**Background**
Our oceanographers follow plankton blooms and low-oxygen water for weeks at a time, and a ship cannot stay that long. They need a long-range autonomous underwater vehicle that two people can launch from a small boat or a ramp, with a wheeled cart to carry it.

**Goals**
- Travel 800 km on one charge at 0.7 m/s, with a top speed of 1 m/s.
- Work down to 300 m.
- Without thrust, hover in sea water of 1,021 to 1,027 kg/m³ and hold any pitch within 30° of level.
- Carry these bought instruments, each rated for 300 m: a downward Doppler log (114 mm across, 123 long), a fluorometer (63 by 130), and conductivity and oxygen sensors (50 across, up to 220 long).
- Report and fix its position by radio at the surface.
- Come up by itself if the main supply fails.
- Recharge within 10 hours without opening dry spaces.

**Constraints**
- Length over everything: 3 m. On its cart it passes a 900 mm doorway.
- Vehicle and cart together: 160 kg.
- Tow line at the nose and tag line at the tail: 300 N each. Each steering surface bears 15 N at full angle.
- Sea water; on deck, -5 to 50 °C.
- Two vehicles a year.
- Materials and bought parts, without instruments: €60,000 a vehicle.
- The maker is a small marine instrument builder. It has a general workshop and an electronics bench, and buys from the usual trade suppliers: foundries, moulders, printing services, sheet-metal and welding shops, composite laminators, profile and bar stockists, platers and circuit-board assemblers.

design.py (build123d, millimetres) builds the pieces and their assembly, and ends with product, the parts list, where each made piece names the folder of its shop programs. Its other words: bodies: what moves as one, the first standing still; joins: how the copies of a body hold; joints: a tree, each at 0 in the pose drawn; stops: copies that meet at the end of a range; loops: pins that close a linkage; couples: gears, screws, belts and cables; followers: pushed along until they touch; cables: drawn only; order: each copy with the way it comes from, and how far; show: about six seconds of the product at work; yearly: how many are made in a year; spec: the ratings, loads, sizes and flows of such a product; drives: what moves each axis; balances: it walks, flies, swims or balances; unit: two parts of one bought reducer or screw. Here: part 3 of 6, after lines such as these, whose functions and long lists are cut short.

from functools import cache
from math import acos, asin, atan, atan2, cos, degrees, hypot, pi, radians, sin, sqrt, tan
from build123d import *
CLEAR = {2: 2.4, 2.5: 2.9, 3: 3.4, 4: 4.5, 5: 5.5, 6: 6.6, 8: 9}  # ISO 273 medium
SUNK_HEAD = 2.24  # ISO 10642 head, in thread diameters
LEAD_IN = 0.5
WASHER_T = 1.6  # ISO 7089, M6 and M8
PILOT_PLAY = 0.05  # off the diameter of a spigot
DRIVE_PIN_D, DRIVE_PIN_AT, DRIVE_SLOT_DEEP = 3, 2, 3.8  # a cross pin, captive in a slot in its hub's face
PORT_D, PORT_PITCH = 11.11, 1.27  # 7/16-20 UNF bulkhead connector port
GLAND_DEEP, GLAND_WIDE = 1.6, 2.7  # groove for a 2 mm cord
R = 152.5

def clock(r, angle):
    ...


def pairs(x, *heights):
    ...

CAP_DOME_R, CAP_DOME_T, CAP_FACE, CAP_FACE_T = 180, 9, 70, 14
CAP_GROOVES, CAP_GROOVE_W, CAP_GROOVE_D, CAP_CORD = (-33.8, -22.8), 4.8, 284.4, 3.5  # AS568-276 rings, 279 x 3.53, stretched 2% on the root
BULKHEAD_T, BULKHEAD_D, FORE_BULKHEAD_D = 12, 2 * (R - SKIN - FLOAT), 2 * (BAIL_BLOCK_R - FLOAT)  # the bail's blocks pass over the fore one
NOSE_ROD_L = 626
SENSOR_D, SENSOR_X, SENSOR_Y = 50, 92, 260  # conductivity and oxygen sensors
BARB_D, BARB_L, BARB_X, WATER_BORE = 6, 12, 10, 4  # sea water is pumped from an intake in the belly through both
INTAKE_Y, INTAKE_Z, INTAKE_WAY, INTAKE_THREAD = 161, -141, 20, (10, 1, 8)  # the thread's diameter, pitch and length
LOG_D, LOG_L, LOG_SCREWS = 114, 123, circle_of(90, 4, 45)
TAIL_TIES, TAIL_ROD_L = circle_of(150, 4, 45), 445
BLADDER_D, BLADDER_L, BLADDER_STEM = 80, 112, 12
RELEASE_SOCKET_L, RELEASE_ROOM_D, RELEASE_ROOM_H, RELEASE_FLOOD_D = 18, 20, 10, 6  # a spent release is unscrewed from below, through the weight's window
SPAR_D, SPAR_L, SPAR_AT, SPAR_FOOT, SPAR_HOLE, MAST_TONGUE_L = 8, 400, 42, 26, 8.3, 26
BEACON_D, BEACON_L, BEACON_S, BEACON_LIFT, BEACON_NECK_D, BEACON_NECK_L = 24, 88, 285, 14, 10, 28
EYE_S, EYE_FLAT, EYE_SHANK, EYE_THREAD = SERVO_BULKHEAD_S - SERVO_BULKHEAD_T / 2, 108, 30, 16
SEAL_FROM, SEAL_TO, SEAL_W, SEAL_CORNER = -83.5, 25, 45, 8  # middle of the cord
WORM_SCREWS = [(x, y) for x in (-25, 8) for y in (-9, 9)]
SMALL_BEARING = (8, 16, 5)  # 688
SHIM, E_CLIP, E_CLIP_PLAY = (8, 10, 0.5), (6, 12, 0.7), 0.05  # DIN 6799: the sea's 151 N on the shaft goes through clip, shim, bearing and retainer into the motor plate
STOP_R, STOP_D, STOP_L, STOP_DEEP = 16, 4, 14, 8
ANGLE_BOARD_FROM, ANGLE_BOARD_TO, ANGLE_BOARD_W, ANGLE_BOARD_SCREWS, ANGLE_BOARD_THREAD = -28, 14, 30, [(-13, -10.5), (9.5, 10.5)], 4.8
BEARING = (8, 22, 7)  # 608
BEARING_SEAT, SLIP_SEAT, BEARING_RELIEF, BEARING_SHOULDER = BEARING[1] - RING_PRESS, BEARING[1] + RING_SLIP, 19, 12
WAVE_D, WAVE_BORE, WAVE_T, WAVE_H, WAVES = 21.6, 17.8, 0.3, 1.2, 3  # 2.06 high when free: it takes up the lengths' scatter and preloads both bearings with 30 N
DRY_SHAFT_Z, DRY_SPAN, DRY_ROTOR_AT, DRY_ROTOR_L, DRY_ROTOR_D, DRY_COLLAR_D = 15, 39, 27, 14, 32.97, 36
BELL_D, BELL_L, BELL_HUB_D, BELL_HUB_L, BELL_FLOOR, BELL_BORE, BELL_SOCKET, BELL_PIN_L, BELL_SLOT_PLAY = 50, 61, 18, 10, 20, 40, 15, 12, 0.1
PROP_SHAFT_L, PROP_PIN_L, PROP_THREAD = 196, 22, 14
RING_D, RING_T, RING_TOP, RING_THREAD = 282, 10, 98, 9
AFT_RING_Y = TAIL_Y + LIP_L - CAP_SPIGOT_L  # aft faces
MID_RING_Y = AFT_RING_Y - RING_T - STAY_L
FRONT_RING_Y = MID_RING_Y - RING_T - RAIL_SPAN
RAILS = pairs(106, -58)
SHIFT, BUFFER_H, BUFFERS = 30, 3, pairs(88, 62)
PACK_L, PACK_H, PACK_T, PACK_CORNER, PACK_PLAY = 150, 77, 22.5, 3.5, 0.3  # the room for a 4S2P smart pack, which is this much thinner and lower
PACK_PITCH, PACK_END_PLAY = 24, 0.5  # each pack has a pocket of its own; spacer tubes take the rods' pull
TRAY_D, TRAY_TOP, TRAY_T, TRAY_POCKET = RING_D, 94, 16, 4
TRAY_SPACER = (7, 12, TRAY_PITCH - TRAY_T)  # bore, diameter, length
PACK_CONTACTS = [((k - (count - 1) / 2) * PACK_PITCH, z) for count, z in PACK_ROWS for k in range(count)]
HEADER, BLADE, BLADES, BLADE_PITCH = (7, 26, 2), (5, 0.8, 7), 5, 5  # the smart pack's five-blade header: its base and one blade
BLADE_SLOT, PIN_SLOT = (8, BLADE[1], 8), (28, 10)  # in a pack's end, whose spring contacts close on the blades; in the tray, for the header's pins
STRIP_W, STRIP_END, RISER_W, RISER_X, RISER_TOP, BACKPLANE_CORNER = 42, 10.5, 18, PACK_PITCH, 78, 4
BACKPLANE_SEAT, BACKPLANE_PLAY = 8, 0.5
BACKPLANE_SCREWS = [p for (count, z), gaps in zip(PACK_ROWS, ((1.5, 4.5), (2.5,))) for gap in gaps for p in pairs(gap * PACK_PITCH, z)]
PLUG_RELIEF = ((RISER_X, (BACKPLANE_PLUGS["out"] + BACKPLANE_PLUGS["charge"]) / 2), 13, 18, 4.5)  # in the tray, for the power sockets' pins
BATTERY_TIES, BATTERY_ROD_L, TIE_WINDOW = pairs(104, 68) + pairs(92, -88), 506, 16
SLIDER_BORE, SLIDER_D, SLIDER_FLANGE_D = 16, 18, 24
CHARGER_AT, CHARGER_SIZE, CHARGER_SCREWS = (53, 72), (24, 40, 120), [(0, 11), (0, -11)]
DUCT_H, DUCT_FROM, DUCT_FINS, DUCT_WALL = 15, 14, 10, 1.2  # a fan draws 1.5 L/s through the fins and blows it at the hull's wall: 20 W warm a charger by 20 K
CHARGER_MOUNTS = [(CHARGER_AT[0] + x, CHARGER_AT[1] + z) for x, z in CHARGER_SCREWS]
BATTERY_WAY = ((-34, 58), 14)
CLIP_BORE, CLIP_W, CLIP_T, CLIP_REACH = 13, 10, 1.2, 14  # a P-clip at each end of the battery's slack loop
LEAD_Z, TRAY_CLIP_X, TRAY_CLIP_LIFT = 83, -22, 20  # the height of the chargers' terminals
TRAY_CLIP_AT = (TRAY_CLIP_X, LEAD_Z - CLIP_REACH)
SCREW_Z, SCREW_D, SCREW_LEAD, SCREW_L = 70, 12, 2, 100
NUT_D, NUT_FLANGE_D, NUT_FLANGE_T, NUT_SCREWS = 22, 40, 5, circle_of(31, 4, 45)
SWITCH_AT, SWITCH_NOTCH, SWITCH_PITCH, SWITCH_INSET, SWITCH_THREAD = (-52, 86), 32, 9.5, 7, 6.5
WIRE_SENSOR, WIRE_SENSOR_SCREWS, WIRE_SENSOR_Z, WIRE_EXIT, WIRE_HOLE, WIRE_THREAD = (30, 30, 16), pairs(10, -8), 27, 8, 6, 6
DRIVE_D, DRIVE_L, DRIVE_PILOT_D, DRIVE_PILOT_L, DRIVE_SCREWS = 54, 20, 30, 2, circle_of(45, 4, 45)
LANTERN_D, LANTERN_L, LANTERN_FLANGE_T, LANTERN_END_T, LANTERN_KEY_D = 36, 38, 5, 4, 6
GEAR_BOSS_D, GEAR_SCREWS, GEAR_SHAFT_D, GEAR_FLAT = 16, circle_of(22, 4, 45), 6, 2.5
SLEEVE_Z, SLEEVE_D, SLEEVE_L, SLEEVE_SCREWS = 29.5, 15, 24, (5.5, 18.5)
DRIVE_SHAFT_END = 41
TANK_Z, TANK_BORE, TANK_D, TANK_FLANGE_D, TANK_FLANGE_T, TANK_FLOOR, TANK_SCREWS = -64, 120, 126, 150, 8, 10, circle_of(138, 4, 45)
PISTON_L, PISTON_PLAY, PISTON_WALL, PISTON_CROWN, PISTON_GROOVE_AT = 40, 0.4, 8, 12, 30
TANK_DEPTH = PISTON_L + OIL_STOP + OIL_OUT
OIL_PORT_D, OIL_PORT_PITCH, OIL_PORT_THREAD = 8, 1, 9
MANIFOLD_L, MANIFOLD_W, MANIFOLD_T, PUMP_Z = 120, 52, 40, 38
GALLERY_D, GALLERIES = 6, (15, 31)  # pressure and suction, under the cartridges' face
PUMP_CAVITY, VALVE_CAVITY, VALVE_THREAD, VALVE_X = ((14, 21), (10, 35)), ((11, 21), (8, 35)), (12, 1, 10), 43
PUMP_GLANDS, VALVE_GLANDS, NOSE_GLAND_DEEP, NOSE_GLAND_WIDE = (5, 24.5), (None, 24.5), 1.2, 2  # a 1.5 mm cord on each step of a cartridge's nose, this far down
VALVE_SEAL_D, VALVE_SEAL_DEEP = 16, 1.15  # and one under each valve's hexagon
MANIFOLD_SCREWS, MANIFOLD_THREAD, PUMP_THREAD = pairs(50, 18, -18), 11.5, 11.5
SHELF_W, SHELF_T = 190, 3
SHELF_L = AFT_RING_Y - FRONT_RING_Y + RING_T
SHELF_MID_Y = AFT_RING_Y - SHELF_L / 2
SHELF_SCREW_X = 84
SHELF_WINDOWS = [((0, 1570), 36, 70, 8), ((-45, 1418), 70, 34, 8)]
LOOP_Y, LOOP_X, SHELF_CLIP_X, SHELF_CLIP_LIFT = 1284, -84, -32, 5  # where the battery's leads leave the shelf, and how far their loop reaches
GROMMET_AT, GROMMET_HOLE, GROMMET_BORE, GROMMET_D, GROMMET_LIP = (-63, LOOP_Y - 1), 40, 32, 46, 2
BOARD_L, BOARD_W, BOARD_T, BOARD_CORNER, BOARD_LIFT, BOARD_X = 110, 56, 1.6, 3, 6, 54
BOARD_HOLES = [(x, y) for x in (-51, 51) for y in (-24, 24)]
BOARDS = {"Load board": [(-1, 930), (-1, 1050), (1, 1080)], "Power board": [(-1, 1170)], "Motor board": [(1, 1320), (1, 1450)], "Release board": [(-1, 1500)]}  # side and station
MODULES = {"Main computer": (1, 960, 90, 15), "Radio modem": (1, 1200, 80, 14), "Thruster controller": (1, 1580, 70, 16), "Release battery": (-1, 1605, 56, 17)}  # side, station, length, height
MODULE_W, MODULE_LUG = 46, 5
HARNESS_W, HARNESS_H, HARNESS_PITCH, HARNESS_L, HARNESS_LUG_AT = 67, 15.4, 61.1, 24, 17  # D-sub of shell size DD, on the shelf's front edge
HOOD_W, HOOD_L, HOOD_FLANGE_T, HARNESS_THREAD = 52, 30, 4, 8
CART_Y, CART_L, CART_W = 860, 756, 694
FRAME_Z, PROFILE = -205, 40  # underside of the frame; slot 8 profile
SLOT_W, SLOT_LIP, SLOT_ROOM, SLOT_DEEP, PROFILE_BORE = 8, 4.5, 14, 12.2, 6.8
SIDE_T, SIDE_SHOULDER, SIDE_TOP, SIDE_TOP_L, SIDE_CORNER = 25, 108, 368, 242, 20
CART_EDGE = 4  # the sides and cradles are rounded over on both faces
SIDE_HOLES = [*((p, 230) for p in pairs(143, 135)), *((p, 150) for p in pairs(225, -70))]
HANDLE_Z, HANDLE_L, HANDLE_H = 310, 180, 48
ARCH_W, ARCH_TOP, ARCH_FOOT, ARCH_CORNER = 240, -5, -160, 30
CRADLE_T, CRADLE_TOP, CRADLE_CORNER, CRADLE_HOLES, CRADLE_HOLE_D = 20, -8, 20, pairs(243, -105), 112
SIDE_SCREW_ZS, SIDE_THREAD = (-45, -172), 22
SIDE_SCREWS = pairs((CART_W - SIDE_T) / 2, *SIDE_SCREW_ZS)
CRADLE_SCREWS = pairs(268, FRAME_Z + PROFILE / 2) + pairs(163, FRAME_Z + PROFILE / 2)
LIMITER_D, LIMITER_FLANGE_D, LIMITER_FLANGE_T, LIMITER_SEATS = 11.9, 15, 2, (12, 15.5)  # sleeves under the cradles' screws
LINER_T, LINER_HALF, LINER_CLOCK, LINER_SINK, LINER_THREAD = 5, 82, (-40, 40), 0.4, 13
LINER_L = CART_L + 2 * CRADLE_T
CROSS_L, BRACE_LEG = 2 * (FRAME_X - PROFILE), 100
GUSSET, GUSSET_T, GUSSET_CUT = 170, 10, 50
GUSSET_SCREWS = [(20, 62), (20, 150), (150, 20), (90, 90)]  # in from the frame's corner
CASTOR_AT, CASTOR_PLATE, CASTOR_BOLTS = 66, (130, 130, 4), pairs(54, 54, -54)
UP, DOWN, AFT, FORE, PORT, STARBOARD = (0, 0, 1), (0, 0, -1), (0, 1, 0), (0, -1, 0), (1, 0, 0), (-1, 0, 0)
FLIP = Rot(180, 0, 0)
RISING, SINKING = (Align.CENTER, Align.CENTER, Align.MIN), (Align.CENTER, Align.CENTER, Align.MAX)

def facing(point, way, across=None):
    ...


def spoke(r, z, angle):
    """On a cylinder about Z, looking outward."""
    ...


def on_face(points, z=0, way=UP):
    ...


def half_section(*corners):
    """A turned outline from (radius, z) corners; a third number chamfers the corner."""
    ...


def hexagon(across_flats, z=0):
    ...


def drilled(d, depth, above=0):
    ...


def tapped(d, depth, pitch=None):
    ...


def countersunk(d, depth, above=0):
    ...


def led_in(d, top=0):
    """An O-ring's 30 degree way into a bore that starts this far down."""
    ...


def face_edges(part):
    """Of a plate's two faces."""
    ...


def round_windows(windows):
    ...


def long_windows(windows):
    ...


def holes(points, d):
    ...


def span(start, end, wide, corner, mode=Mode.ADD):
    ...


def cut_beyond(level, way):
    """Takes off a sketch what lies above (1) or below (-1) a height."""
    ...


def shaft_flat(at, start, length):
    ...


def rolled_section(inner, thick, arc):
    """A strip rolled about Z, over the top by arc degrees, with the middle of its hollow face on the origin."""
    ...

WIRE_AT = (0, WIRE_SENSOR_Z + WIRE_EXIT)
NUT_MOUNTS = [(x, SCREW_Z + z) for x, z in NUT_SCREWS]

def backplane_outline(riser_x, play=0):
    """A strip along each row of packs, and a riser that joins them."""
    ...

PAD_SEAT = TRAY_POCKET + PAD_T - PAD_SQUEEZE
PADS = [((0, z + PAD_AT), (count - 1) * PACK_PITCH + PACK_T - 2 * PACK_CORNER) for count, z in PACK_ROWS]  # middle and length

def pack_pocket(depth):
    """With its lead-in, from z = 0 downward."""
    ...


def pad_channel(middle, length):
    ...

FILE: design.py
@cache
def make_battery_tray():
    """The packs plug into its aft face, z = 0, one by one; its fore face caps those of the next layer."""
    with BuildPart() as tray:
        with BuildSketch():
            Circle(TRAY_D / 2)
            cut_beyond(TRAY_TOP, 1)
            with Locations(*PACK_CONTACTS):
                SlotOverall(*PIN_SLOT, rotation=90, mode=Mode.SUBTRACT)
            round_windows([((0, SCREW_Z), NUT_D + 0.1), BATTERY_WAY])
            long_windows([PLUG_RELIEF])
            holes(RAILS, SLIDER_D)
            holes(BATTERY_TIES, CLEAR[6])
            holes([*NUT_MOUNTS, TRAY_CLIP_AT], 4)
            holes([WIRE_AT], 2.5)
            holes(BACKPLANE_SCREWS, 3)
        extrude(amount=TRAY_T)
        for z, way, depth in ((0, DOWN, TRAY_POCKET), (TRAY_T, UP, TRAY_POCKET + PACK_END_PLAY)):
            with Locations(*on_face(PACK_CONTACTS, z, way)):
                add(pack_pocket(depth), mode=Mode.SUBTRACT)
        extrude(backplane_outline(RISER_X, BACKPLANE_PLAY), BACKPLANE_SEAT, dir=UP, mode=Mode.SUBTRACT)
        for pad in PADS:
            extrude(Pos(0, 0, TRAY_T) * pad_channel(*pad), PAD_SEAT, dir=DOWN, mode=Mode.SUBTRACT)
        with Locations(*on_face(CHARGER_MOUNTS, TRAY_T)):
            countersunk(4, TRAY_T)
    return tray.part


def make_tray_spacer():
    return make_ring(*TRAY_SPACER)


@cache
def make_bearing_block():
    """z = 0 is its seat on the ring."""
    pilot, seat, relief = (DRIVE_PILOT_D - PILOT_PLAY) / 2, BEARING_SEAT / 2, BEARING_RELIEF / 2
    end = [(relief, BEARING[2] - DRIVE_PILOT_L), (seat, BEARING[2] - DRIVE_PILOT_L), (seat, -DRIVE_PILOT_L, LEAD_IN), (pilot, -DRIVE_PILOT_L, LEAD_IN), (pilot, 0), (DRIVE_D / 2, 0, LEAD_IN)]
    with BuildPart() as block:
        revolve(half_section(*end, *[(r, DRIVE_L - z, *cut) for r, z, *cut in end[::-1]]), Axis.Z)
        with Locations(*on_face(DRIVE_SCREWS, DRIVE_L)):
            drilled(CLEAR[4], DRIVE_L)
    return block.part


BEARING_GAP = DRIVE_L + 2 * DRIVE_PILOT_L - 2 * BEARING[2]


@cache
def make_bearing_sleeve():
    """Between the inner rings, so that the lock nut doesn't load the balls."""
    with BuildPart() as sleeve:
        with BuildSketch():
            Circle(BEARING_SHOULDER / 2)
            holes([(0, 0)], BEARING[0] + 0.1)
        extrude(amount=BEARING_GAP)
    return sleeve.part


LANTERN_KEY_HOLES = [facing((LANTERN_D / 2, 0, SLEEVE_Z - DRIVE_L + z), PORT) for z in SLEEVE_SCREWS]


@cache
def make_lantern():
    bore, roof = DRIVE_PILOT_D / 2, LANTERN_L - LANTERN_END_T
    with BuildPart() as lantern:
        revolve(half_section((bore, 0, LEAD_IN), (DRIVE_D / 2, 0, LEAD_IN), (DRIVE_D / 2, LANTERN_FLANGE_T, LEAD_IN), (LANTERN_D / 2, LANTERN_FLANGE_T), (LANTERN_D / 2, LANTERN_L, LEAD_IN),
                             (GEAR_BOSS_D / 2 + 0.05, LANTERN_L, 0.3), (GEAR_BOSS_D / 2 + 0.05, roof), (bore, roof)), Axis.Z)
        with Locations(*on_face(DRIVE_SCREWS, LANTERN_FLANGE_T)):
            drilled(CLEAR[4], LANTERN_FLANGE_T)
        with Locations(*on_face(GEAR_SCREWS, LANTERN_L)):
            drilled(CLEAR[3], LANTERN_END_T)
        with Locations(*LANTERN_KEY_HOLES):
            drilled(LANTERN_KEY_D, LANTERN_D / 4)
    return lantern.part


SLEEVE_HOLES = [facing((SLEEVE_D / 2, 0, z), PORT) for z in SLEEVE_SCREWS]


@cache
def make_coupling():
    with BuildPart() as sleeve:
        revolve(half_section(*[(r, z, LEAD_IN) for r, z in ((GEAR_SHAFT_D / 2, 0), (SLEEVE_D / 2, 0), (SLEEVE_D / 2, SLEEVE_L), (GEAR_SHAFT_D / 2, SLEEVE_L))]), Axis.Z)
        with Locations(*SLEEVE_HOLES):
            drilled(4, SLEEVE_D / 2)
    return sleeve.part


# ==== Buoyancy engine
@cache
def make_reservoir():
    bore, end = TANK_BORE / 2, TANK_DEPTH + TANK_FLOOR
    with BuildPart() as tank:
        revolve(half_section((bore, 0, 1), (TANK_FLANGE_D / 2, 0, LEAD_IN), (TANK_FLANGE_D / 2, TANK_FLANGE_T, LEAD_IN), (TANK_D / 2, TANK_FLANGE_T), (TANK_D / 2, end, 2), (OIL_PORT_D / 2, end),
                             (OIL_PORT_D / 2, TANK_DEPTH), (bore, TANK_DEPTH)), Axis.Z)
        with Locations(*on_face(TANK_SCREWS, TANK_FLANGE_T)):
            drilled(CLEAR[4], TANK_FLANGE_T)
    return tank.part


PISTON_ANCHOR = Pos(0, 0, PISTON_L - PISTON_CROWN) * FLIP


@cache
def make_piston():
    outer, root = (TANK_BORE - PISTON_PLAY) / 2, TANK_BORE / 2 - GLAND_DEEP
    with BuildPart() as piston:
        revolve(half_section((outer - PISTON_WALL, 0, LEAD_IN), (outer, 0, LEAD_IN), (outer, PISTON_GROOVE_AT), (root, PISTON_GROOVE_AT), (root, PISTON_GROOVE_AT + GLAND_WIDE), (outer, PISTON_GROOVE_AT + GLAND_WIDE),
                             (outer, PISTON_L, 1), (0, PISTON_L), (0, PISTON_L - PISTON_CROWN), (outer - PISTON_WALL, PISTON_L - PISTON_CROWN)), Axis.Z)
        with Locations(PISTON_ANCHOR):
            tapped(2.5, WIRE_THREAD)
    return piston.part


GALLERY_PORTS = [facing((side * MANIFOLD_L / 2, 0, -deep), (side, 0, 0)) for deep in GALLERIES for side in (1, -1)]
CAVITY_LEADS = [([(0, 0)], PUMP_CAVITY[0][0], 0), ([(0, 0)], PUMP_CAVITY[1][0], PUMP_CAVITY[0][1]), (pairs(VALVE_X, 0), VALVE_CAVITY[1][0], VALVE_CAVITY[0][1])]  # the reamed bores, and where each starts


@cache
def make_manifold():
    """z = 0 is the cartridges' face. Each cartridge crosses the pressure gallery and ends in the suction gallery."""
    with BuildPart() as manifold:
        Box(MANIFOLD_L, MANIFOLD_W, MANIFOLD_T, align=SINKING)
        chamfer(manifold.edges().filter_by(Axis.Z), 2)
        for d, depth in PUMP_CAVITY:
            drilled(d, depth)
        with Locations(*pairs(VALVE_X, 0)):
            for d, depth in (*VALVE_CAVITY, VALVE_THREAD[::2], (VALVE_SEAL_D, VALVE_SEAL_DEEP)):
                drilled(d, depth)
        for points, d, top in CAVITY_LEADS:
            with Locations(*points):
                led_in(d, top)
        with Locations(*GALLERY_PORTS):
            tapped(OIL_PORT_D, OIL_PORT_THREAD, OIL_PORT_PITCH)
            drilled(GALLERY_D, MANIFOLD_L / 2)
        with Locations(*DRIVE_SCREWS):
            tapped(4, PUMP_THREAD)
        with Locations(*on_face(MANIFOLD_SCREWS, -MANIFOLD_T, DOWN)):
            tapped(5, MANIFOLD_THREAD)
    return manifold.part


# ==== Electronics
def shelf_spot(side, y):
    """On the shelf, with x along the hull and +y toward the harness in the middle."""
    return Location((side * BOARD_X, y - SHELF_MID_Y, 0), (0, 0, side * 90))


BOARD_POSTS = [shelf_spot(*spot) * Pos(*p) for spots in BOARDS.values() for spot in spots for p in BOARD_HOLES]
MODULE_POSTS = [shelf_spot(side, y) * Pos(end * (length / 2 + MODULE_LUG), 0) for side, y, length, _ in MODULES.values() for end in (1, -1)]
HARNESS_LUGS = pairs(HARNESS_W / 2 + MODULE_LUG, HARNESS_LUG_AT)
MODULE_POSTS += [Pos(x, y - SHELF_L / 2) for x, y in HARNESS_LUGS]
SHELF_SCREWS = [(side * SHELF_SCREW_X, y - RING_T / 2 - SHELF_MID_Y) for y in (FRONT_RING_Y, MID_RING_Y, AFT_RING_Y) for side in (1, -1)]
SHELF_CLIP_AT = (SHELF_CLIP_X, LOOP_Y + CLIP_REACH - SHELF_MID_Y)


@cache
def make_shelf():
    with BuildPart() as shelf:
        with BuildSketch():
            RectangleRounded(SHELF_W, SHELF_L, 3)
            long_windows([((x, y - SHELF_MID_Y), *size) for (x, y), *size in SHELF_WINDOWS])
            holes([p.position for p in BOARD_POSTS + MODULE_POSTS], 3)
            holes(SHELF_SCREWS, CLEAR[4])
            round_windows([((GROMMET_AT[0], GROMMET_AT[1] - SHELF_MID_Y), GROMMET_HOLE), (SHELF_CLIP_AT, 4)])
        extrude(amount=SHELF_T)
    return shelf.part


@cache
def make_board():
    """The blank that the power, load, motor and release boards share."""
    with BuildPart() as board:
        with BuildSketch():
            RectangleRounded(BOARD_L, BOARD_W, BOARD_CORNER)
            holes(BOARD_HOLES, 3.2)
        extrude(amount=BOARD_T)
    return board.part


@cache
def make_angle_board():
    with BuildPart() as board:
        with BuildSketch():
            span(ANGLE_BOARD_FROM, ANGLE_BOARD_TO, ANGLE_BOARD_W, BOARD_CORNER)
            holes(ANGLE_BOARD_SCREWS, 2.7)
        extrude(amount=BOARD_T)
    return board.part


# ==== Cart
SIDE_EDGE_HOLES = [facing((end * CART_L / 2, z, SIDE_T / 2), (end, 0, 0)) for end in (1, -1) for z in SIDE_SCREW_ZS]


@cache
def make_cart_side():
    half = [(CART_L / 2, FRAME_Z), (CART_L / 2, SIDE_SHOULDER), (SIDE_TOP_L / 2, SIDE_TOP)]
    with BuildPart() as side:
        with BuildSketch() as outline:
            Polygon(*half, *[(-x, z) for x, z in half[::-1]], align=None)
            fillet([v for v in outline.vertices() if v.Y > 0], SIDE_CORNER)
            with BuildSketch(mode=Mode.SUBTRACT) as arch:
                Polygon((-ARCH_W / 2, ARCH_FOOT), (ARCH_W / 2, ARCH_FOOT), (ARCH_W / 5, ARCH_TOP), (-ARCH_W / 5, ARCH_TOP), align=None)
                fillet(arch.vertices(), ARCH_CORNER)
            with Locations((0, HANDLE_Z)):
                SlotOverall(HANDLE_L, HANDLE_H, mode=Mode.SUBTRACT)
            round_windows(SIDE_HOLES)
        extrude(amount=SIDE_T)
        fillet(face_edges(side), CART_EDGE)
        with Locations(*SIDE_EDGE_HOLES):
            tapped(6, SIDE_THREAD)
    return side.part


CRADLE_LINER_HOLES = [spoke(R + LINER_T - 0.1, CRADLE_T / 2, 180 + a) * FLIP for a in LINER_CLOCK]


@cache
def make_cradle():
    with BuildPart() as cradle:
        with BuildSketch() as outline:
            with Locations((0, FRAME_Z)):
                Rectangle(CART_W, CRADLE_TOP - FRAME_Z, align=(Align.CENTER, Align.MIN))
            Circle(R + LINER_T, mode=Mode.SUBTRACT)
            fillet(outline.vertices(), CRADLE_CORNER)
            holes(CRADLE_HOLES, CRADLE_HOLE_D)
        extrude(amount=CRADLE_T)
        fillet(face_edges(cradle), CART_EDGE)
        with Locations(*on_face(SIDE_SCREWS, CRADLE_T)):
            drilled(CLEAR[6], CRADLE_T)
        with Locations(*on_face(CRADLE_SCREWS, CRADLE_T)):
            drilled(LIMITER_SEATS[0], CRADLE_T)
            drilled(LIMITER_SEATS[1], LIMITER_FLANGE_T)
        with Locations(*CRADLE_LINER_HOLES):
            tapped(4, LINER_THREAD)
    return cradle.part


@cache
def make_cradle_sleeve():
    """Takes the screw's pull, under which the plastic would creep. z = 0 is under the screw's head."""
    bore = CLEAR[6] / 2
    with BuildPart() as sleeve:
        revolve(half_section((bore, -CRADLE_T), (LIMITER_D / 2, -CRADLE_T, 0.3), (LIMITER_D / 2, -LIMITER_FLANGE_T), (LIMITER_FLANGE_D / 2, -LIMITER_FLANGE_T), (LIMITER_FLANGE_D / 2, 0), (bore, 0)), Axis.Z)
    return sleeve.part


LINER_HOLES = [Pos(0, -R) * spoke(R + LINER_SINK, end * (LINER_L - CRADLE_T) / 2, a) * FLIP for end in (1, -1) for a in LINER_CLOCK]


@cache
def make_liner():
    with BuildPart() as liner:
        extrude(rolled_section(R, LINER_T, 2 * LINER_HALF), LINER_L / 2, both=True)
        with Locations(*LINER_HOLES):
            countersunk(4, 2 * LINER_T, 1)
    return liner.part


def profile_section():
    """40 x 40 profile with four grooves of size 8."""
    lip, floor = PROFILE / 2 - SLOT_LIP, PROFILE / 2 - SLOT_DEEP
    half = [(PROFILE / 2, SLOT_W / 2), (lip, SLOT_W / 2), (lip, SLOT_ROOM / 2 + 3), (lip - 2, SLOT_ROOM / 2 + 3), (floor, SLOT_W / 2 + 0.3)]
    with BuildSketch() as sketch:
        RectangleRounded(PROFILE, PROFILE, 2)
        holes([(0, 0)], PROFILE_BORE)
        with PolarLocations(0, 4):
            Polygon(*half, *[(x, -y) for x, y in half[::-1]], align=None, mode=Mode.SUBTRACT)
    return sketch.sketch


@cache
def make_long_rail(length=CART_L):
    with BuildPart() as rail:
        extrude(profile_section(), length / 2, both=True)
    return rail.part


def make_cross_rail():
    return make_long_rail(CROSS_L)


BRACE_L = BRACE_LEG * sqrt(2)


@cache
def make_brace():
    with BuildPart() as brace:
        extrude(profile_section(), BRACE_L, both=True)
        for end in (1, -1):
            split(bisect_by=Plane((0, 0, end * BRACE_L / 2), z_dir=(-1, 0, end)), keep=Keep.BOTTOM)
    return brace.part


GUSSET_BOLTS = [(CASTOR_AT + x, CASTOR_AT + y) for x, y in CASTOR_BOLTS]

@cache
def make_gusset():
    """The frame's corner is the origin; z = 0 is the face under the frame."""
    with BuildPart() as gusset:
        with BuildSketch() as outline:
            Polygon((0, 0), (GUSSET, 0), (GUSSET, GUSSET - GUSSET_CUT), (GUSSET - GUSSET_CUT, GUSSET), (0, GUSSET), align=None)
            fillet(outline.vertices(), 5)
            holes(GUSSET_BOLTS, 8)
        extrude(amount=GUSSET_T)
        with Locations(*on_face(GUSSET_SCREWS, GUSSET_T)):
            countersunk(6, GUSSET_T)
    return gusset.part


# ==== Standard parts
CAP_HEADS = {2: (3.8, 2, 1.5), 2.5: (4.5, 2.5, 2), 3: (5.5, 3, 2.5), 4: (7, 4, 3), 5: (8.5, 5, 4), 6: (10, 6, 5), 8: (13, 8, 6)}  # ISO 4762: diameter, height, key
BUTTON_HEADS = {3: (5.7, 1.65, 2), 4: (7.6, 2.2, 2.5), 6: (10.5, 3.3, 4)}  # ISO 7380
SUNK_KEYS = {3: 2, 4: 2.5, 5: 3, 6: 4}  # ISO 10642
HEXAGONS = {("ISO4032", 6): (10, 5.2), ("ISO4032", 8): (13, 6.8), ("ISO4035", 8): (13, 4), ("ISO4035", 12): (18, 6), ("ISO4017", 8): (13, 5.3)}  # across flats, height
WASHERS = {2.5: (2.7, 6, 0.5), 6: (6.4, 12, WASHER_T), 8: (8.4, 16, WASHER_T)}
RACES = {BEARING: 12.5, SMALL_BEARING: 10.6}  # where the inner ring ends


@cache
def make_ring(bore, outside, length):
    with BuildPart() as ring:
        with BuildSketch():
            Circle(outside / 2)
            holes([(0, 0)], bore)
        extrude(amount=length)
    return ring.part


@cache
def make_standard(norm, d, length=None):
    if norm in ("ISO7089", "NYLON"):
        return make_ring(*WASHERS[d])
    with BuildPart() as part:
        if norm in ("ISO4762", "ISO7380", "ISO4017", "ISO10642", "ISO4026", "ROD"):
            Cylinder(d / 2, length, align=SINKING)
        if norm == "ISO4762":
            head, high, key = CAP_HEADS[d]
            Cylinder(head / 2, high, align=RISING)
            extrude(hexagon(key, high), -high / 2, mode=Mode.SUBTRACT)
        elif norm == "ISO7380":
            head, high, key = BUTTON_HEADS[d]
            revolve(half_section((0, 0), (head / 2, 0), (head / 2, high / 5), (0.42 * head, 0.65 * high), (0.28 * head, high), (0, high)), Axis.Z)
            extrude(hexagon(key, high), -0.6 * high, mode=Mode.SUBTRACT)
        elif norm == "ISO10642":
            Cone(d / 2, SUNK_HEAD * d / 2, (SUNK_HEAD - 1) * d / 2, align=SINKING)
            extrude(hexagon(SUNK_KEYS[d]), -0.4 * d, mode=Mode.SUBTRACT)
        elif norm == "ISO4026":
            extrude(hexagon(d / 2), -0.4 * d, mode=Mode.SUBTRACT)
        elif (norm, d) in HEXAGONS:
            across, high = HEXAGONS[norm, d]
            extrude(hexagon(across), high)
            if not length:
                drilled(d, 0, high)
        elif norm in ("ISO2338", "MAGNET"):
            Cylinder(d / 2, length, align=RISING)
        elif norm == "FOOT":
            Cone(0.42 * d, d / 2, length, align=SINKING)
        elif norm == "ORING":
            Torus((d + length) / 2, length / 2)
    return part.part


def make_hull_seal():
    return make_standard("ORING", CAP_GROOVE_D, CAP_CORD)


@cache
def make_wave_washer():
    rise = (WAVE_H - WAVE_T) / 2
    bore, rim = (Edge.make_spline([(*clock(d / 2, a), rise + rise * cos(radians(WAVES * a))) for a in range(0, 360, 10)], periodic=True) for d in (WAVE_BORE, WAVE_D))
    with BuildPart() as washer:
        extrude(Face.make_surface_from_curves(bore, rim), WAVE_T, dir=UP)
    return washer.part


@cache
def make_e_clip():
    """Its mouth looks along X."""
    with BuildPart() as clip:
        add(make_ring(*E_CLIP))
        Box(E_CLIP[1], 0.88 * E_CLIP[0], E_CLIP[2], align=(Align.MIN, Align.CENTER, Align.MIN), mode=Mode.SUBTRACT)
    return clip.part


def make_inner_ring(bearing):
    return make_ring(bearing[0], RACES[bearing], bearing[2])


def make_outer_ring(bearing):
    return make_ring(RACES[bearing] + 0.2, *bearing[1:])


STANDARD = {
    "Retaining screw": ("ISO10642", 4, 12), "Fairing screw": ("ISO10642", 5, 16),
    "Nose cap screw": ("ISO4762", 4, 20), "Bail screw": ("ISO10642", 3, 12), "Nose rod": ("ROD", 8, NOSE_ROD_L), "Nut M8": ("ISO4032", 8), "Washer M8": ("ISO7089", 8),
    "Nose ring screw": ("ISO4762", 6, 16), "Deck screw": ("ISO4762", 5, 25), "Sensor screw": ("ISO10642", 5, 25), "Saddle screw": ("ISO4762", 4, 25), "Transducer screw": ("ISO4762", 5, 20),
    "Light holder screw": ("ISO4762", 4, 20), "Intake screw": ("ISO4762", 4, 20), "Light set screw": ("ISO4026", 3, 6), "Trim screw": ("ISO4762", 6, 50),
    "Tail frame screw": ("ISO4762", 8, 180), "Tail rod": ("ROD", 6, TAIL_ROD_L), "Nut M6": ("ISO4032", 6), "Washer M6": ("ISO7089", 6),
    "Cage screw": ("ISO4762", 4, 16), "Bladder nut": ("ISO4035", BLADDER_STEM), "Drop holder screw": ("ISO4762", 5, 25), "Foot screw": ("ISO4762", 5, 20),
    "Web set screw": ("ISO4026", 5, 6), "Actuator screw": ("ISO4762", 5, 25), "Case screw": ("ISO4762", 3, 16), "Worm motor screw": ("ISO10642", 3, 8),
    "Output set screw": ("ISO4026", 4, 5), "Crank set screw": ("ISO4026", 4, 4), "Stop pin": ("ISO2338", STOP_D, STOP_L), "Shaft O-ring": ("ORING", 5.5, 1.5),
    "Thrust washer": ("NYLON", 8), "Angle magnet": ("MAGNET", 6, 3), "Angle board screw": ("ISO4762", 2.5, 6), "Angle board washer": ("NYLON", 2.5),
    "Thruster screw": ("ISO4762", 4, 25), "Lid O-ring": ("ORING", 56, 2), "Cup O-ring": ("ORING", 50, 2), "Wet set screw": ("ISO4026", 5, 8), "Propeller screw": ("ISO4762", 4, 20),
    "Bell pin": ("ISO2338", DRIVE_PIN_D, BELL_PIN_L), "Bell screw": ("ISO10642", 4, 12), "Propeller pin": ("ISO2338", DRIVE_PIN_D, PROP_PIN_L), "Wire anchor": ("ISO4762", 2.5, 5),
    "Chassis screw": ("ISO4762", 6, 20), "Rail screw": ("ISO10642", 6, 25), "Rail stud": ("ROD", 6, 40), "Buffer": ("FOOT", 10, BUFFER_H), "Switch screw": ("ISO4762", 2, 12),
    "Battery rod": ("ROD", 6, BATTERY_ROD_L), "Charger screw": ("ISO10642", 4, 25), "Lead nut screw": ("ISO4762", 4, 16), "Lock nut": ("ISO4035", 8),
    "Drive screw": ("ISO4762", 4, 35), "Gear motor screw": ("ISO4762", 3, 8), "Coupling set screw": ("ISO4026", 4, 5), "Wire sensor screw": ("ISO10642", 3, 16),
    "Reservoir screw": ("ISO4762", 4, 16), "Piston O-ring": ("ORING", 116, 2), "Manifold screw": ("ISO4762", 5, 20),
    "Pump O-ring": ("ORING", 11.5, 1.5), "Pump nose O-ring": ("ORING", 7.5, 1.5), "Valve O-ring": ("ORING", 13, 1.5), "Valve nose O-ring": ("ORING", 5.5, 1.5),
    "Ring runner": ("ISO4026", 5, 12), "Backplane screw": ("ISO7380", 3, 5), "Harness screw": ("ISO4762", 3, 10),
    "Shelf screw": ("ISO7380", 4, 10), "Board screw": ("ISO7380", 3, 5), "Fan screw": ("ISO7380", 3, 16), "Tray clip screw": ("ISO7380", 4, 35), "Shelf clip screw": ("ISO7380", 4, 12),
    "Side screw": ("ISO7380", 6, 40), "Cradle screw": ("ISO7380", 6, 30), "Gusset screw": ("ISO10642", 6, 20), "Castor bolt": ("ISO4017", 8, 12),
    "Liner screw": ("ISO10642", 4, 16), "Strap screw": ("ISO7380", 6, 12),
}


def designation(norm, d, length=None):
    thread = "" if norm in ("ISO2338", "MAGNET", "FOOT", "ORING") else "M"
    return f"{norm} {thread}{d:g}" + (f"x{length:g}" if length else "")


# ==== Bought units
PORT_HEX, PORT_HEX_H, SLEEVE_THREAD, PLUG_D, PLUG_END = 19, 8, (16, 1.5, 14, 30), 20, 58
STUB_D, STUB_L = 16, 20  # an instrument's own plug
LOG_STUB_Z, INSTRUMENT_THREAD = -43, 12
HOSE_D, FERRULE_D, FERRULE_L, OIL_HEX = 6, 9, 12, 12


@cache
def make_fitting(thread, thread_l, across, high, *steps):
    """A screw-in fitting: thread below z = 0, a hexagon, and above it steps of (diameter, top)."""
    with BuildPart() as fitting:
        Cylinder(thread / 2, thread_l, align=SINKING)
        extrude(hexagon(across), high)
        for d, top in steps:
            Cylinder(d / 2, top, align=RISING)
    return fitting.part


def make_port_fitting(*steps):
    return make_fitting(PORT_D, CAP_FACE_T, PORT_HEX, PORT_HEX_H, *steps)


def make_connector():
    return make_port_fitting((SLEEVE_THREAD[0], SLEEVE_THREAD[3]))


@cache
def make_plug():
    d, _, start, end = SLEEVE_THREAD
    with BuildPart() as plug:
        revolve(half_section((d / 2, start), (PLUG_D / 2, start, 1), (PLUG_D / 2, end + 8, 1), (d / 2 - 1, end + 8), (5, PLUG_END), (0, PLUG_END), (0, end), (d / 2, end)), Axis.Z)
    return plug.part


def bored(part, d):
    with BuildPart() as fitting:
        add(part)
        Hole(d / 2)
    return fitting.part


@cache
def make_feed_through():
    with BuildPart() as union:
        add(make_port_fitting((FERRULE_D, PORT_HEX_H + FERRULE_L)))
        Cylinder(FERRULE_D / 2, CAP_FACE_T + FERRULE_L, align=SINKING)
        Hole(2)
    return union.part


def make_oil_fitting(*steps):
    return make_fitting(OIL_PORT_D, OIL_PORT_THREAD - 2, OIL_HEX, 6, *steps)


@cache
def make_hose_fitting():
    return bored(make_oil_fitting((FERRULE_D, 6 + FERRULE_L)), 4)


FILTER_L = 14


@cache
def make_oil_filter():
    return bored(make_oil_fitting((OIL_HEX, FILTER_L), (FERRULE_D, FILTER_L + 8)), 4)


def cartridge_nose(cavity, glands):
    """Each step ends short of its gallery."""
    for (d, _), gallery in zip(cavity, GALLERIES):
        Cylinder((d - PILOT_PLAY) / 2, gallery - GALLERY_D / 2 - 1, align=SINKING)
    for (d, _), deep in zip(cavity, glands):
        if deep:
            add(Pos(0, 0, -deep - NOSE_GLAND_WIDE / 2) * make_ring(d - 2 * NOSE_GLAND_DEEP, d, NOSE_GLAND_WIDE), mode=Mode.SUBTRACT)


VALVE_TOP = 44


@cache
def make_valve(d, top):
    with BuildPart() as valve:
        add(make_fitting(VALVE_THREAD[0], VALVE_THREAD[2] - 2, PORT_HEX, PORT_HEX_H, (12, top)))
        cartridge_nose(VALVE_CAVITY, VALVE_GLANDS)
        with Locations((0, 0, 9)):
            Cylinder(d / 2, top - 12, align=RISING)
    return valve.part


PUMP_SHAFT_FROM = 8


@cache
def make_pump_body():
    with BuildPart() as pump:
        Cylinder(DRIVE_D / 2, DRIVE_L, align=RISING)
        Cylinder((DRIVE_PILOT_D - PILOT_PLAY) / 2, DRIVE_L + DRIVE_PILOT_L, align=RISING)
        cartridge_nose(PUMP_CAVITY, PUMP_GLANDS)
        with Locations(*on_face(DRIVE_SCREWS, DRIVE_L)):
            drilled(CLEAR[4], DRIVE_L)
        with Locations((0, 0, PUMP_SHAFT_FROM)):
            drilled(GEAR_SHAFT_D + 0.1, 0, DRIVE_L)
    return pump.part


@cache
def make_pump_shaft():
    with BuildPart() as shaft:
        revolve(half_section((0, PUMP_SHAFT_FROM), (GEAR_SHAFT_D / 2, PUMP_SHAFT_FROM), (GEAR_SHAFT_D / 2, DRIVE_SHAFT_END, 0.4), (0, DRIVE_SHAFT_END)), Axis.Z)
        shaft_flat(GEAR_FLAT, SLEEVE_Z, SLEEVE_L)
    return shaft.part


LOCK_THREAD = (DRIVE_L + DRIVE_PILOT_L, SLEEVE_Z - 1.5)


@cache
def make_lead_screw():
    """Tr12 x 2 with a standard machined end; z as in the bearing block."""
    shoulder, seat, end = -DRIVE_PILOT_L, BEARING[0] / 2, GEAR_SHAFT_D / 2
    with BuildPart() as screw:
        revolve(half_section((0, shoulder - SCREW_L), (SCREW_D / 2, shoulder - SCREW_L, 1), (SCREW_D / 2, shoulder), (seat, shoulder), (seat, LOCK_THREAD[1], LEAD_IN), (end, LOCK_THREAD[1]),
                             (end, DRIVE_SHAFT_END, 0.4), (0, DRIVE_SHAFT_END)), Axis.Z)
        shaft_flat(GEAR_FLAT, SLEEVE_Z, SLEEVE_L)
    return screw.part


@cache
def make_lead_nut():
    with BuildPart() as nut:
        Cylinder(NUT_FLANGE_D / 2, NUT_FLANGE_T, align=RISING)
        Cylinder(NUT_D / 2, TRAY_T, align=SINKING)
        Hole(SCREW_D / 2 + 0.05)
        with Locations(*NUT_SCREWS):
            Hole(CLEAR[4] / 2)
    return nut.part


GEAR_D, GEAR_L, GEAR_CAN_D, GEAR_CAN_L, GEAR_SHAFT_L, GEAR_FLAT_L, GEAR_THREAD = 28, 33, 27.7, 38, 16, 12, 5
GEAR_TAGS = [(x, 0, -GEAR_L - GEAR_CAN_L - 6) for x in (-9, 9)]


@cache
def make_gear_motor():
    with BuildPart() as motor:
        Cylinder(GEAR_D / 2, GEAR_L, align=SINKING)
        Cylinder(GEAR_CAN_D / 2, GEAR_L + GEAR_CAN_L, align=SINKING)
        chamfer(motor.edges().group_by(Axis.Z)[0], 0.8)
        Cylinder(GEAR_BOSS_D / 2, 2, align=RISING)
        with Locations(*GEAR_TAGS):
            Box(0.5, 2.5, 7, align=RISING)
        with Locations(*GEAR_SCREWS):
            drilled(3, GEAR_THREAD)
        drilled(GEAR_SHAFT_D + 0.2, GEAR_THREAD, 2)
    return motor.part


@cache
def make_gear_motor_shaft():
    with BuildPart() as shaft:
        revolve(half_section((0, -GEAR_THREAD), (GEAR_SHAFT_D / 2, -GEAR_THREAD), (GEAR_SHAFT_D / 2, GEAR_SHAFT_L, 0.4), (0, GEAR_SHAFT_L)), Axis.Z)
        shaft_flat(GEAR_FLAT, GEAR_SHAFT_L - GEAR_FLAT_L, GEAR_FLAT_L)
    return shaft.part


WORM_FROM, WORM_TO, WORM_W, WORM_H, WORM_CAN_D, WORM_CAN_L, WORM_SHAFT_L, WORM_FLAT_L = -31.5, 14.5, 32, 25, 24.4, 31, 14, 11
WORM_TAGS = [(WORM_FROM - WORM_CAN_L - 6, y, -WORM_H / 2) for y in (-8, 8)]


@cache
def make_worm_motor():
    with BuildPart() as motor:
        with BuildSketch():
            span(WORM_FROM, WORM_TO, WORM_W, 3)
        extrude(amount=-WORM_H)
        Cylinder(5, 0.8, align=RISING)
        with Locations(facing((WORM_FROM, 0, -WORM_H / 2), STARBOARD)):
            Cylinder(WORM_CAN_D / 2, WORM_CAN_L, align=RISING)
        with Locations(*WORM_TAGS):
            Box(7, 0.5, 2.8, align=(Align.MIN, Align.CENTER, Align.CENTER))
        drilled(GEAR_SHAFT_D + 0.1, WORM_H, 1)
        with Locations(*WORM_SCREWS):
            drilled(3, GEAR_THREAD)
    return motor.part


@cache
def make_worm_motor_shaft():
    with BuildPart() as shaft:
        revolve(half_section((0, -WORM_H), (GEAR_SHAFT_D / 2, -WORM_H), (GEAR_SHAFT_D / 2, WORM_SHAFT_L, 0.4), (0, WORM_SHAFT_L)), Axis.Z)
        shaft_flat(GEAR_FLAT, WORM_SHAFT_L - WORM_FLAT_L, WORM_FLAT_L)
    return shaft.part


@cache
def make_case_seal():
    with BuildPart() as seal:
        with BuildSketch(Plane.XY.offset(1 - GLAND_DEEP), mode=Mode.PRIVATE) as groove:
            span(SEAL_FROM, SEAL_TO, SEAL_W, SEAL_CORNER)
        with BuildSketch(Plane((0, SEAL_W / 2, 1 - GLAND_DEEP), z_dir=PORT)):
            Circle(1)
        sweep(path=groove.sketch.wire())
    return seal.part


SHOULDER = (5, 6, 8)  # diameter, length, thread's length


@cache
def make_shoulder_screw():
    d, length, thread = SHOULDER
    with BuildPart() as screw:
        revolve(half_section((0, -thread), (2, -thread, 0.4), (2, -2), (1.5, -2), (1.5, 0), (d / 2, 0), (d / 2, length), (4.5, length), (4.5, length + 4, 0.4), (0, length + 4)), Axis.Z)
        extrude(hexagon(2.5, length + 4), -2, mode=Mode.SUBTRACT)
    return screw.part


STATOR_D, STATOR_L, STATOR_GAP_D, WINDING_H, ROTOR_BORE, AIR_GAP, STATOR_SLOTS, ROTOR_POLES = 60, 10, 43, 4.5, 33, 0.6, 18, 20


@cache
def make_stator():
    with BuildPart() as stack:
        add(make_ring(STATOR_GAP_D, STATOR_D, STATOR_L))
        with PolarLocations(STATOR_GAP_D / 2, STATOR_SLOTS):
            Box(2.4, 1.2, STATOR_L, align=RISING, mode=Mode.SUBTRACT)
    return stack.part


@cache
def make_windings():
    outer, inner = STATOR_D / 2 - 1.8, STATOR_GAP_D / 2 + 1.3
    with BuildPart() as windings:
        for z, way in ((0, -1), (STATOR_L, 1)):
            revolve(half_section((inner, z), (outer, z), (outer, z + way * WINDING_H, 1.3), (inner, z + way * WINDING_H, 1.3)), Axis.Z)
            with Locations((0, 0, z + way * WINDING_H)):
                with PolarLocations((outer + inner) / 2, STATOR_SLOTS):
                    Box(outer - inner + 2, 0.9, 1.5 * WINDING_H, mode=Mode.SUBTRACT)
    return windings.part


@cache
def make_hall_board():
    with BuildPart() as board:
        with Locations((0, 0, STATOR_L + WINDING_H)):
            add(make_ring(STATOR_GAP_D + 0.8, STATOR_D - 5, 1.2))
        split(bisect_by=Plane.YZ)
        with Locations((0, 0, STATOR_L + 0.2)):
            with PolarLocations(STATOR_GAP_D / 2 + 0.65, 3, -240 / ROTOR_POLES, 720 / ROTOR_POLES):
                Box(1, 2.8, WINDING_H + 0.8, align=RISING)
    return board.part


@cache
def make_rotor():
    outer = STATOR_GAP_D / 2 - AIR_GAP
    with BuildPart() as rotor:
        add(make_ring(ROTOR_BORE, 2 * outer, DRY_ROTOR_L))
        with PolarLocations(outer, ROTOR_POLES):
            Box(4.8, 0.5, DRY_ROTOR_L, align=RISING, mode=Mode.SUBTRACT)
    return rotor.part


def make_ring_magnet(outside, bore, length):
    return make_ring(bore, outside, length)


@cache
def make_instrument(d, length, edge, stub, screws=()):
    """A can that stands on z = 0, with its plug below and its tapped feet."""
    with BuildPart() as can:
        Cylinder(d / 2, length, align=RISING)
        fillet(can.edges().sort_by(Axis.Z)[-1], edge)
        if stub:
            Cylinder(min(STUB_D, d / 2) / 2, stub, align=SINKING)
        if screws:
            with Locations(*on_face(screws, 0, DOWN)):
                drilled(5, INSTRUMENT_THREAD)
    return can.part


@cache
def make_flow_sensor(length):
    """Its cell lies between two hose barbs on its head."""
    with BuildPart() as sensor:
        add(make_instrument(SENSOR_D, length, 8, STUB_L))
        with Locations(*on_face(pairs(BARB_X, 0), length)):
            Cylinder(BARB_D / 2, BARB_L, align=RISING)
            drilled(WATER_BORE, 2 * BARB_L, BARB_L)
        with Locations(facing((0, 0, length - 2 * BARB_L), PORT)):
            Cylinder(WATER_BORE, 2 * (BARB_X + WATER_BORE), mode=Mode.SUBTRACT)
    return sensor.part


INTAKE_HEX, STRAINER_L, BARB_HEX_H = 13, 22, 5


@cache
def make_strainer():
    with BuildPart() as strainer:
        add(make_fitting(*INTAKE_THREAD[::2], INTAKE_HEX, STRAINER_L))
        with Locations((0, 0, STRAINER_L - 2)):
            drilled(BARB_D, STRAINER_L + INTAKE_THREAD[2])
        with Locations(*[spoke(0, STRAINER_L - 6, a) for a in (0, 60, 120)]):
            Cylinder(1.5, 2 * INTAKE_HEX, mode=Mode.SUBTRACT)
    return strainer.part


@cache
def make_hose_barb():
    return bored(make_fitting(*INTAKE_THREAD[::2], INTAKE_HEX, BARB_HEX_H, (BARB_D, BARB_HEX_H + BARB_L)), WATER_BORE)


@cache
def make_doppler_log():
    with BuildPart() as log:
        add(make_instrument(LOG_D, LOG_L, 4, 0, tuple(LOG_SCREWS)))
        with Locations(facing((0, 0, -LOG_STUB_Z), FORE)):
            Cylinder(STUB_D / 2, LOG_D / 2 + STUB_L, align=RISING)
        with Locations(*[Rot(0, 0, 45 + 90 * k) * Pos(30, 0, LOG_L - 8) * Rot(0, 20, 0) for k in range(4)]):  # four slanted beams
            drilled(38, 0, 20)
    return log.part


RELEASE_HEAD, RELEASE_STUD, RELEASE_THREAD, RELEASE_HEX = 18, 10, (8, 1, 10), (13, 6)  # the thread's diameter, pitch and length; the hexagon's width and height


@cache
def make_release_socket():
    with BuildPart() as socket:
        add(make_fitting(12, RELEASE_SOCKET_L, PORT_HEX, PORT_HEX_H, (STUB_D, RELEASE_HEAD)))
        with Locations(FLIP * Pos(0, 0, RELEASE_SOCKET_L)):
            drilled(RELEASE_THREAD[0], RELEASE_THREAD[2] + 2)
    return socket.part


def make_release():
    """Its stud, which hangs on the burn wire, points to +z."""
    return make_fitting(*RELEASE_THREAD[::2], *RELEASE_HEX, (6, RELEASE_ROOM_H + RELEASE_STUD))


BLADDER_NECK, BLADDER_STEM_L = 5, BULKHEAD_T + 8


@cache
def make_bladder():
    with BuildPart() as bladder:
        with BuildSketch(Plane.XZ):
            with Locations((0, BLADDER_L / 2 + 1)):
                RectangleRounded(BLADDER_D, BLADDER_L - 2, 30)
                RectangleRounded(BLADDER_D - 3, BLADDER_L - 5, 28.5, mode=Mode.SUBTRACT)
            split(bisect_by=Plane.YZ)
        revolve(axis=Axis.Z)
        Cylinder(BLADDER_STEM, BLADDER_NECK, align=RISING)
        Cylinder(BLADDER_STEM / 2, BLADDER_STEM_L, align=SINKING)
        Cylinder(FERRULE_D / 2, BLADDER_STEM_L + FERRULE_L, align=SINKING)
        drilled(4, BLADDER_STEM_L + FERRULE_L, BLADDER_NECK)
    return bladder.part


ANODE = (20, 25, 10)  # diameter, length, stud; each housing has its own in a bare thread, and the thruster's bare joint faces bond lid, can and stern plate


@cache
def make_anode():
    with BuildPart() as anode:
        revolve(half_section((0, -ANODE[2]), (3, -ANODE[2]), (3, 0), (ANODE[0] / 2, 0), (ANODE[0] / 2, ANODE[1], 3), (0, ANODE[1])), Axis.Z)
    return anode.part


@cache
def make_beacon():
    with BuildPart() as beacon:
        revolve(half_section((0, -BEACON_NECK_L), (BEACON_NECK_D / 2, -BEACON_NECK_L, 1), (BEACON_NECK_D / 2, 0), (BEACON_D / 2, 0, 1.5), (BEACON_D / 2, BEACON_L, 1.5), (0, BEACON_L)), Axis.Z)
    return beacon.part


@cache
def make_spar():
    with BuildPart() as spar:
        Cylinder(SPAR_D / 2, SPAR_L, align=RISING)
    return spar.part


@cache
def make_block(*size, corner=1):
    with BuildPart() as block:
        Box(*size, align=RISING)
        fillet(block.edges().filter_by(Axis.Z), corner)
    return block.part


@cache
def make_pack():
    with BuildPart() as pack:
        add(make_block(PACK_T - PACK_PLAY, PACK_H - PACK_PLAY, PACK_L, corner=PACK_CORNER))
        with Locations((0, 0, PACK_L)), GridLocations(0, BLADE_PITCH, 1, BLADES):
            Box(*BLADE_SLOT, align=SINKING, mode=Mode.SUBTRACT)
    return pack.part


@cache
def make_pack_header():
    with BuildPart() as header:
        Box(*HEADER, align=RISING)
        with Locations((0, 0, HEADER[2])), GridLocations(0, BLADE_PITCH, 1, BLADES):
            Box(*BLADE, align=RISING)
    return header.part


FAN_S, FAN_T, FAN_BORE, FAN_HUB, FAN_STRUT, FAN_BLADES, FAN_HOLES, FAN_HOLE, FAN_THREAD = 40, 10, 37.4, 21, 2, 7, pairs(16, 16, -16), 3.5, 9
FUSE_D, FUSE_L, FUSE_STUD, FUSE_AT = 16, 16, (5, 8), 25
FAN_SEAT = facing((CHARGER_SIZE[0] / 2 + DUCT_H, 0, (DUCT_FROM + CHARGER_SIZE[2]) / 2), PORT, UP)
FUSE_SEAT = facing((-CHARGER_SIZE[0] / 2, CHARGER_AT[1] - LEAD_Z, FUSE_AT), STARBOARD)
CHARGER_THREADS = [*((place, 4, INSTRUMENT_THREAD) for place in on_face(CHARGER_SCREWS, 0, DOWN)), *((FAN_SEAT * Pos(*p), 3, FAN_THREAD) for p in FAN_HOLES), (FUSE_SEAT, FUSE_STUD[0], FUSE_STUD[1] + 2)]


@cache
def make_charger():
    """Its terminals look along -X; on its other side lies a finned duct, open at both ends."""
    thick, high, long = CHARGER_SIZE
    pitch = (high - DUCT_WALL) / (DUCT_FINS - 1)
    with BuildPart() as charger:
        add(make_block(*CHARGER_SIZE))
        with BuildSketch(Plane.XY.offset(DUCT_FROM)):
            with Locations(((thick + DUCT_H) / 2 - 1, 0)):
                Rectangle(DUCT_H + 2, high)
            with Locations(((thick + DUCT_H - DUCT_WALL) / 2, 0)):
                with GridLocations(0, pitch, 1, DUCT_FINS - 1):
                    Rectangle(DUCT_H - DUCT_WALL, pitch - DUCT_WALL, mode=Mode.SUBTRACT)
        extrude(amount=long - DUCT_FROM)
        with Locations(FAN_SEAT):
            with Locations(*FAN_HOLES):
                Cylinder(3, DUCT_H, align=SINKING)
            drilled(FAN_BORE, DUCT_H / 3)
        for place, d, depth in CHARGER_THREADS:
            with Locations(place):
                drilled(d, depth)
    return charger.part


@cache
def make_fan_frame():
    """It draws from z = 0 and blows toward +z."""
    with BuildPart() as frame:
        with BuildSketch():
            RectangleRounded(FAN_S, FAN_S, 3.4)
            holes([(0, 0)], FAN_BORE)
            holes(FAN_HOLES, FAN_HOLE)
        extrude(amount=FAN_T)
        with BuildSketch(Plane.XY.offset(FAN_T)):
            Circle(FAN_HUB / 2)
            with PolarLocations(0, 3):
                Rectangle(FAN_BORE / 2 + 0.5, 3.8, align=(Align.MIN, Align.CENTER))
        extrude(amount=-FAN_STRUT)
    return frame.part


@cache
def make_fan_rotor():
    high = FAN_T - FAN_STRUT - 0.9
    with BuildPart() as rotor:
        with Locations((0, 0, 0.5 + high / 2)):
            Cylinder(FAN_HUB / 2, high)
            with PolarLocations(FAN_BORE / 2 - 1.2, FAN_BLADES):
                Box((FAN_BORE - FAN_HUB) / 2, 9, 0.8, rotation=(40, 0, 0), align=(Align.MAX, Align.CENTER, Align.CENTER))
    return rotor.part


@cache
def make_terminal_fuse():
    with BuildPart() as fuse:
        add(make_block(FUSE_D, FUSE_D, FUSE_L, corner=3))
        Cylinder(FUSE_STUD[0] / 2, FUSE_STUD[1], align=SINKING)
    return fuse.part


CLIP_AXIS = (CLIP_REACH, CLIP_T + CLIP_BORE / 2)


@cache
def make_cable_clip():
    """Its screw stands on the origin; the leads run along Y."""
    with BuildPart() as clip:
        with BuildSketch(Plane.XZ):
            with Locations((-CLIP_W / 2, 0)):
                Rectangle(CLIP_REACH + CLIP_W / 2, 2 * CLIP_T, align=Align.MIN)
            with Locations(CLIP_AXIS):
                Circle(CLIP_BORE / 2 + CLIP_T)
                Circle(CLIP_BORE / 2, mode=Mode.SUBTRACT)
        extrude(amount=CLIP_W / 2, both=True)
        drilled(CLEAR[4], 0, 2 * CLIP_T)
    return clip.part


def make_clip_spacer(length):
    return make_ring(4.3, 8, length)


@cache
def make_grommet():
    bore, waist, rim, top = GROMMET_BORE / 2, GROMMET_HOLE / 2, GROMMET_D / 2, SHELF_T + GROMMET_LIP
    with BuildPart() as grommet:
        revolve(half_section((bore, -GROMMET_LIP, 1.5), (rim, -GROMMET_LIP, 1), (rim, 0), (waist, 0), (waist, SHELF_T), (rim, SHELF_T), (rim, top, 1), (bore, top, 1.5)), Axis.Z)
    return grommet.part


@cache
def make_wire_sensor():
    with BuildPart() as sensor:
        add(make_block(*WIRE_SENSOR, corner=3))
        with Locations(*on_face(WIRE_SENSOR_SCREWS, 0, DOWN)):
            drilled(3, 8)
    return sensor.part


MODULE_LUG_T = 1.6


@cache
def make_module(name):
    _, _, length, high = MODULES[name]
    with BuildPart() as module:
        add(make_block(length, MODULE_W, high, corner=3))
        with BuildSketch():
            RectangleRounded(length + 4 * MODULE_LUG, 16, 3)
            holes(pairs(length / 2 + MODULE_LUG, 0), CLEAR[3])
        extrude(amount=MODULE_LUG_T)
    return module.part


HARNESS_SCREWS = pairs(HARNESS_PITCH / 2, HARNESS_H / 2)


@cache
def make_harness_socket():
    """z = 0 is its mating face, y = 0 its seat on the shelf."""
    with BuildPart() as socket:
        with BuildSketch():
            with Locations((0, HARNESS_H / 2)):
                RectangleRounded(HARNESS_W, HARNESS_H, 1)
        extrude(amount=-HARNESS_L)
        with BuildSketch(Plane.XZ):
            with Locations((0, -HARNESS_LUG_AT)):
                RectangleRounded(HARNESS_W + 4 * MODULE_LUG, 2 * MODULE_LUG, 3)
            holes([(x, -y) for x, y in HARNESS_LUGS], CLEAR[3])
        extrude(amount=-MODULE_LUG_T)
        with Locations(*HARNESS_SCREWS):
            drilled(3, HARNESS_THREAD)
    return socket.part


@cache
def make_harness_plug():
    with BuildPart() as plug:
        with Locations((0, HARNESS_H / 2)):
            add(make_block(HARNESS_W, HARNESS_H, HOOD_FLANGE_T))
            add(make_block(HOOD_W, HARNESS_H, HOOD_L, corner=3))
        with Locations(*on_face(HARNESS_SCREWS, HOOD_FLANGE_T)):
            drilled(CLEAR[3], HOOD_FLANGE_T)
    return plug.part


SWITCH_SIZE, SWITCH_TOP, PLUNGER_X, SWITCH_TAGS = (19.8, 10.2, 6.4), 7.3, -2.5, (-8, 0.8, 8)
PLUNGER_FREE, PLUNGER_TRAVEL, PLUNGER_GUIDE = SWITCH_INSET + BUFFER_H + 0.7, 2.5, 1.2  # 1.8 is left when the battery meets its buffers


@cache
def make_switch():
    with BuildPart() as case:
        with Locations((0, SWITCH_TOP - SWITCH_SIZE[1] / 2)):
            Box(*SWITCH_SIZE, align=RISING)
        with Locations(*pairs(SWITCH_PITCH / 2, 0)):
            Hole(1.18)
        with Locations(facing((PLUNGER_X, SWITCH_TOP, SWITCH_SIZE[2] / 2), AFT)):
            drilled(2.1, PLUNGER_GUIDE + PLUNGER_TRAVEL)
        with Locations(*[(x, SWITCH_TOP - SWITCH_SIZE[1] - 3.2, SWITCH_SIZE[2] / 2) for x in SWITCH_TAGS]):
            Box(0.5, 6.4, 3.2)
    return case.part


@cache
def make_plunger():
    with BuildPart() as plunger:
        with Locations(facing((PLUNGER_X, PLUNGER_FREE, SWITCH_SIZE[2] / 2), AFT)):
            Cylinder(1, PLUNGER_FREE - SWITCH_TOP + PLUNGER_GUIDE, align=SINKING)
    return plunger.part


@cache
def make_slider():
    bore, outer = SLIDER_BORE / 2 + 0.04, SLIDER_D / 2 + 0.04  # the bore is E10 once it is pressed in
    with BuildPart() as bush:
        revolve(half_section((bore, -TRAY_T), (outer, -TRAY_T, 0.4), (outer, 0), (SLIDER_FLANGE_D / 2, 0), (SLIDER_FLANGE_D / 2, 1), (bore, 1, 0.3)), Axis.Z)
    return bush.part


@cache
def make_standoff():
    with BuildPart() as standoff:
        add(make_fitting(3, 6, 5.5, BOARD_LIFT))
        with Locations((0, 0, BOARD_LIFT)):
            drilled(3, 4.5)
    return standoff.part


@cache
def make_rivet_nut():
    with BuildPart() as nut:
        revolve(half_section((2.5, -14.5), (3.45, -14.5, 0.4), (3.45, 0), (5, 0), (5, 1), (2.8, 1), (2.8, -9), (2.5, -9)), Axis.Z)
    return nut.part


@cache
def make_eye_bolt():
    """DIN 580 ring on a long shank."""
    with BuildPart() as bolt:
        revolve(half_section((0, -EYE_SHANK), (4, -EYE_SHANK, 0.7), (4, 0), (10, 0), (10, 2.7), (2, 6), (0, 6)), Axis.Z)
        with Locations(facing((0, 0, 18), AFT)):
            Torus(14, 4)
    return bolt.part


SLOT_NUT_T, SLOT_NUT_RIB = 6.4, 1.2


@cache
def make_slot_nut():
    half = [(3.9, SLOT_NUT_RIB), (3.9, 0), (6.75, 0), (6.75, -4), (4.35, -SLOT_NUT_T)]
    with BuildPart() as nut:
        with BuildSketch(Plane.YZ.offset(-8)):
            Polygon(*half[::-1], *[(-y, z) for y, z in half], align=None)
        extrude(amount=22)
        Hole(3)
    return nut.part
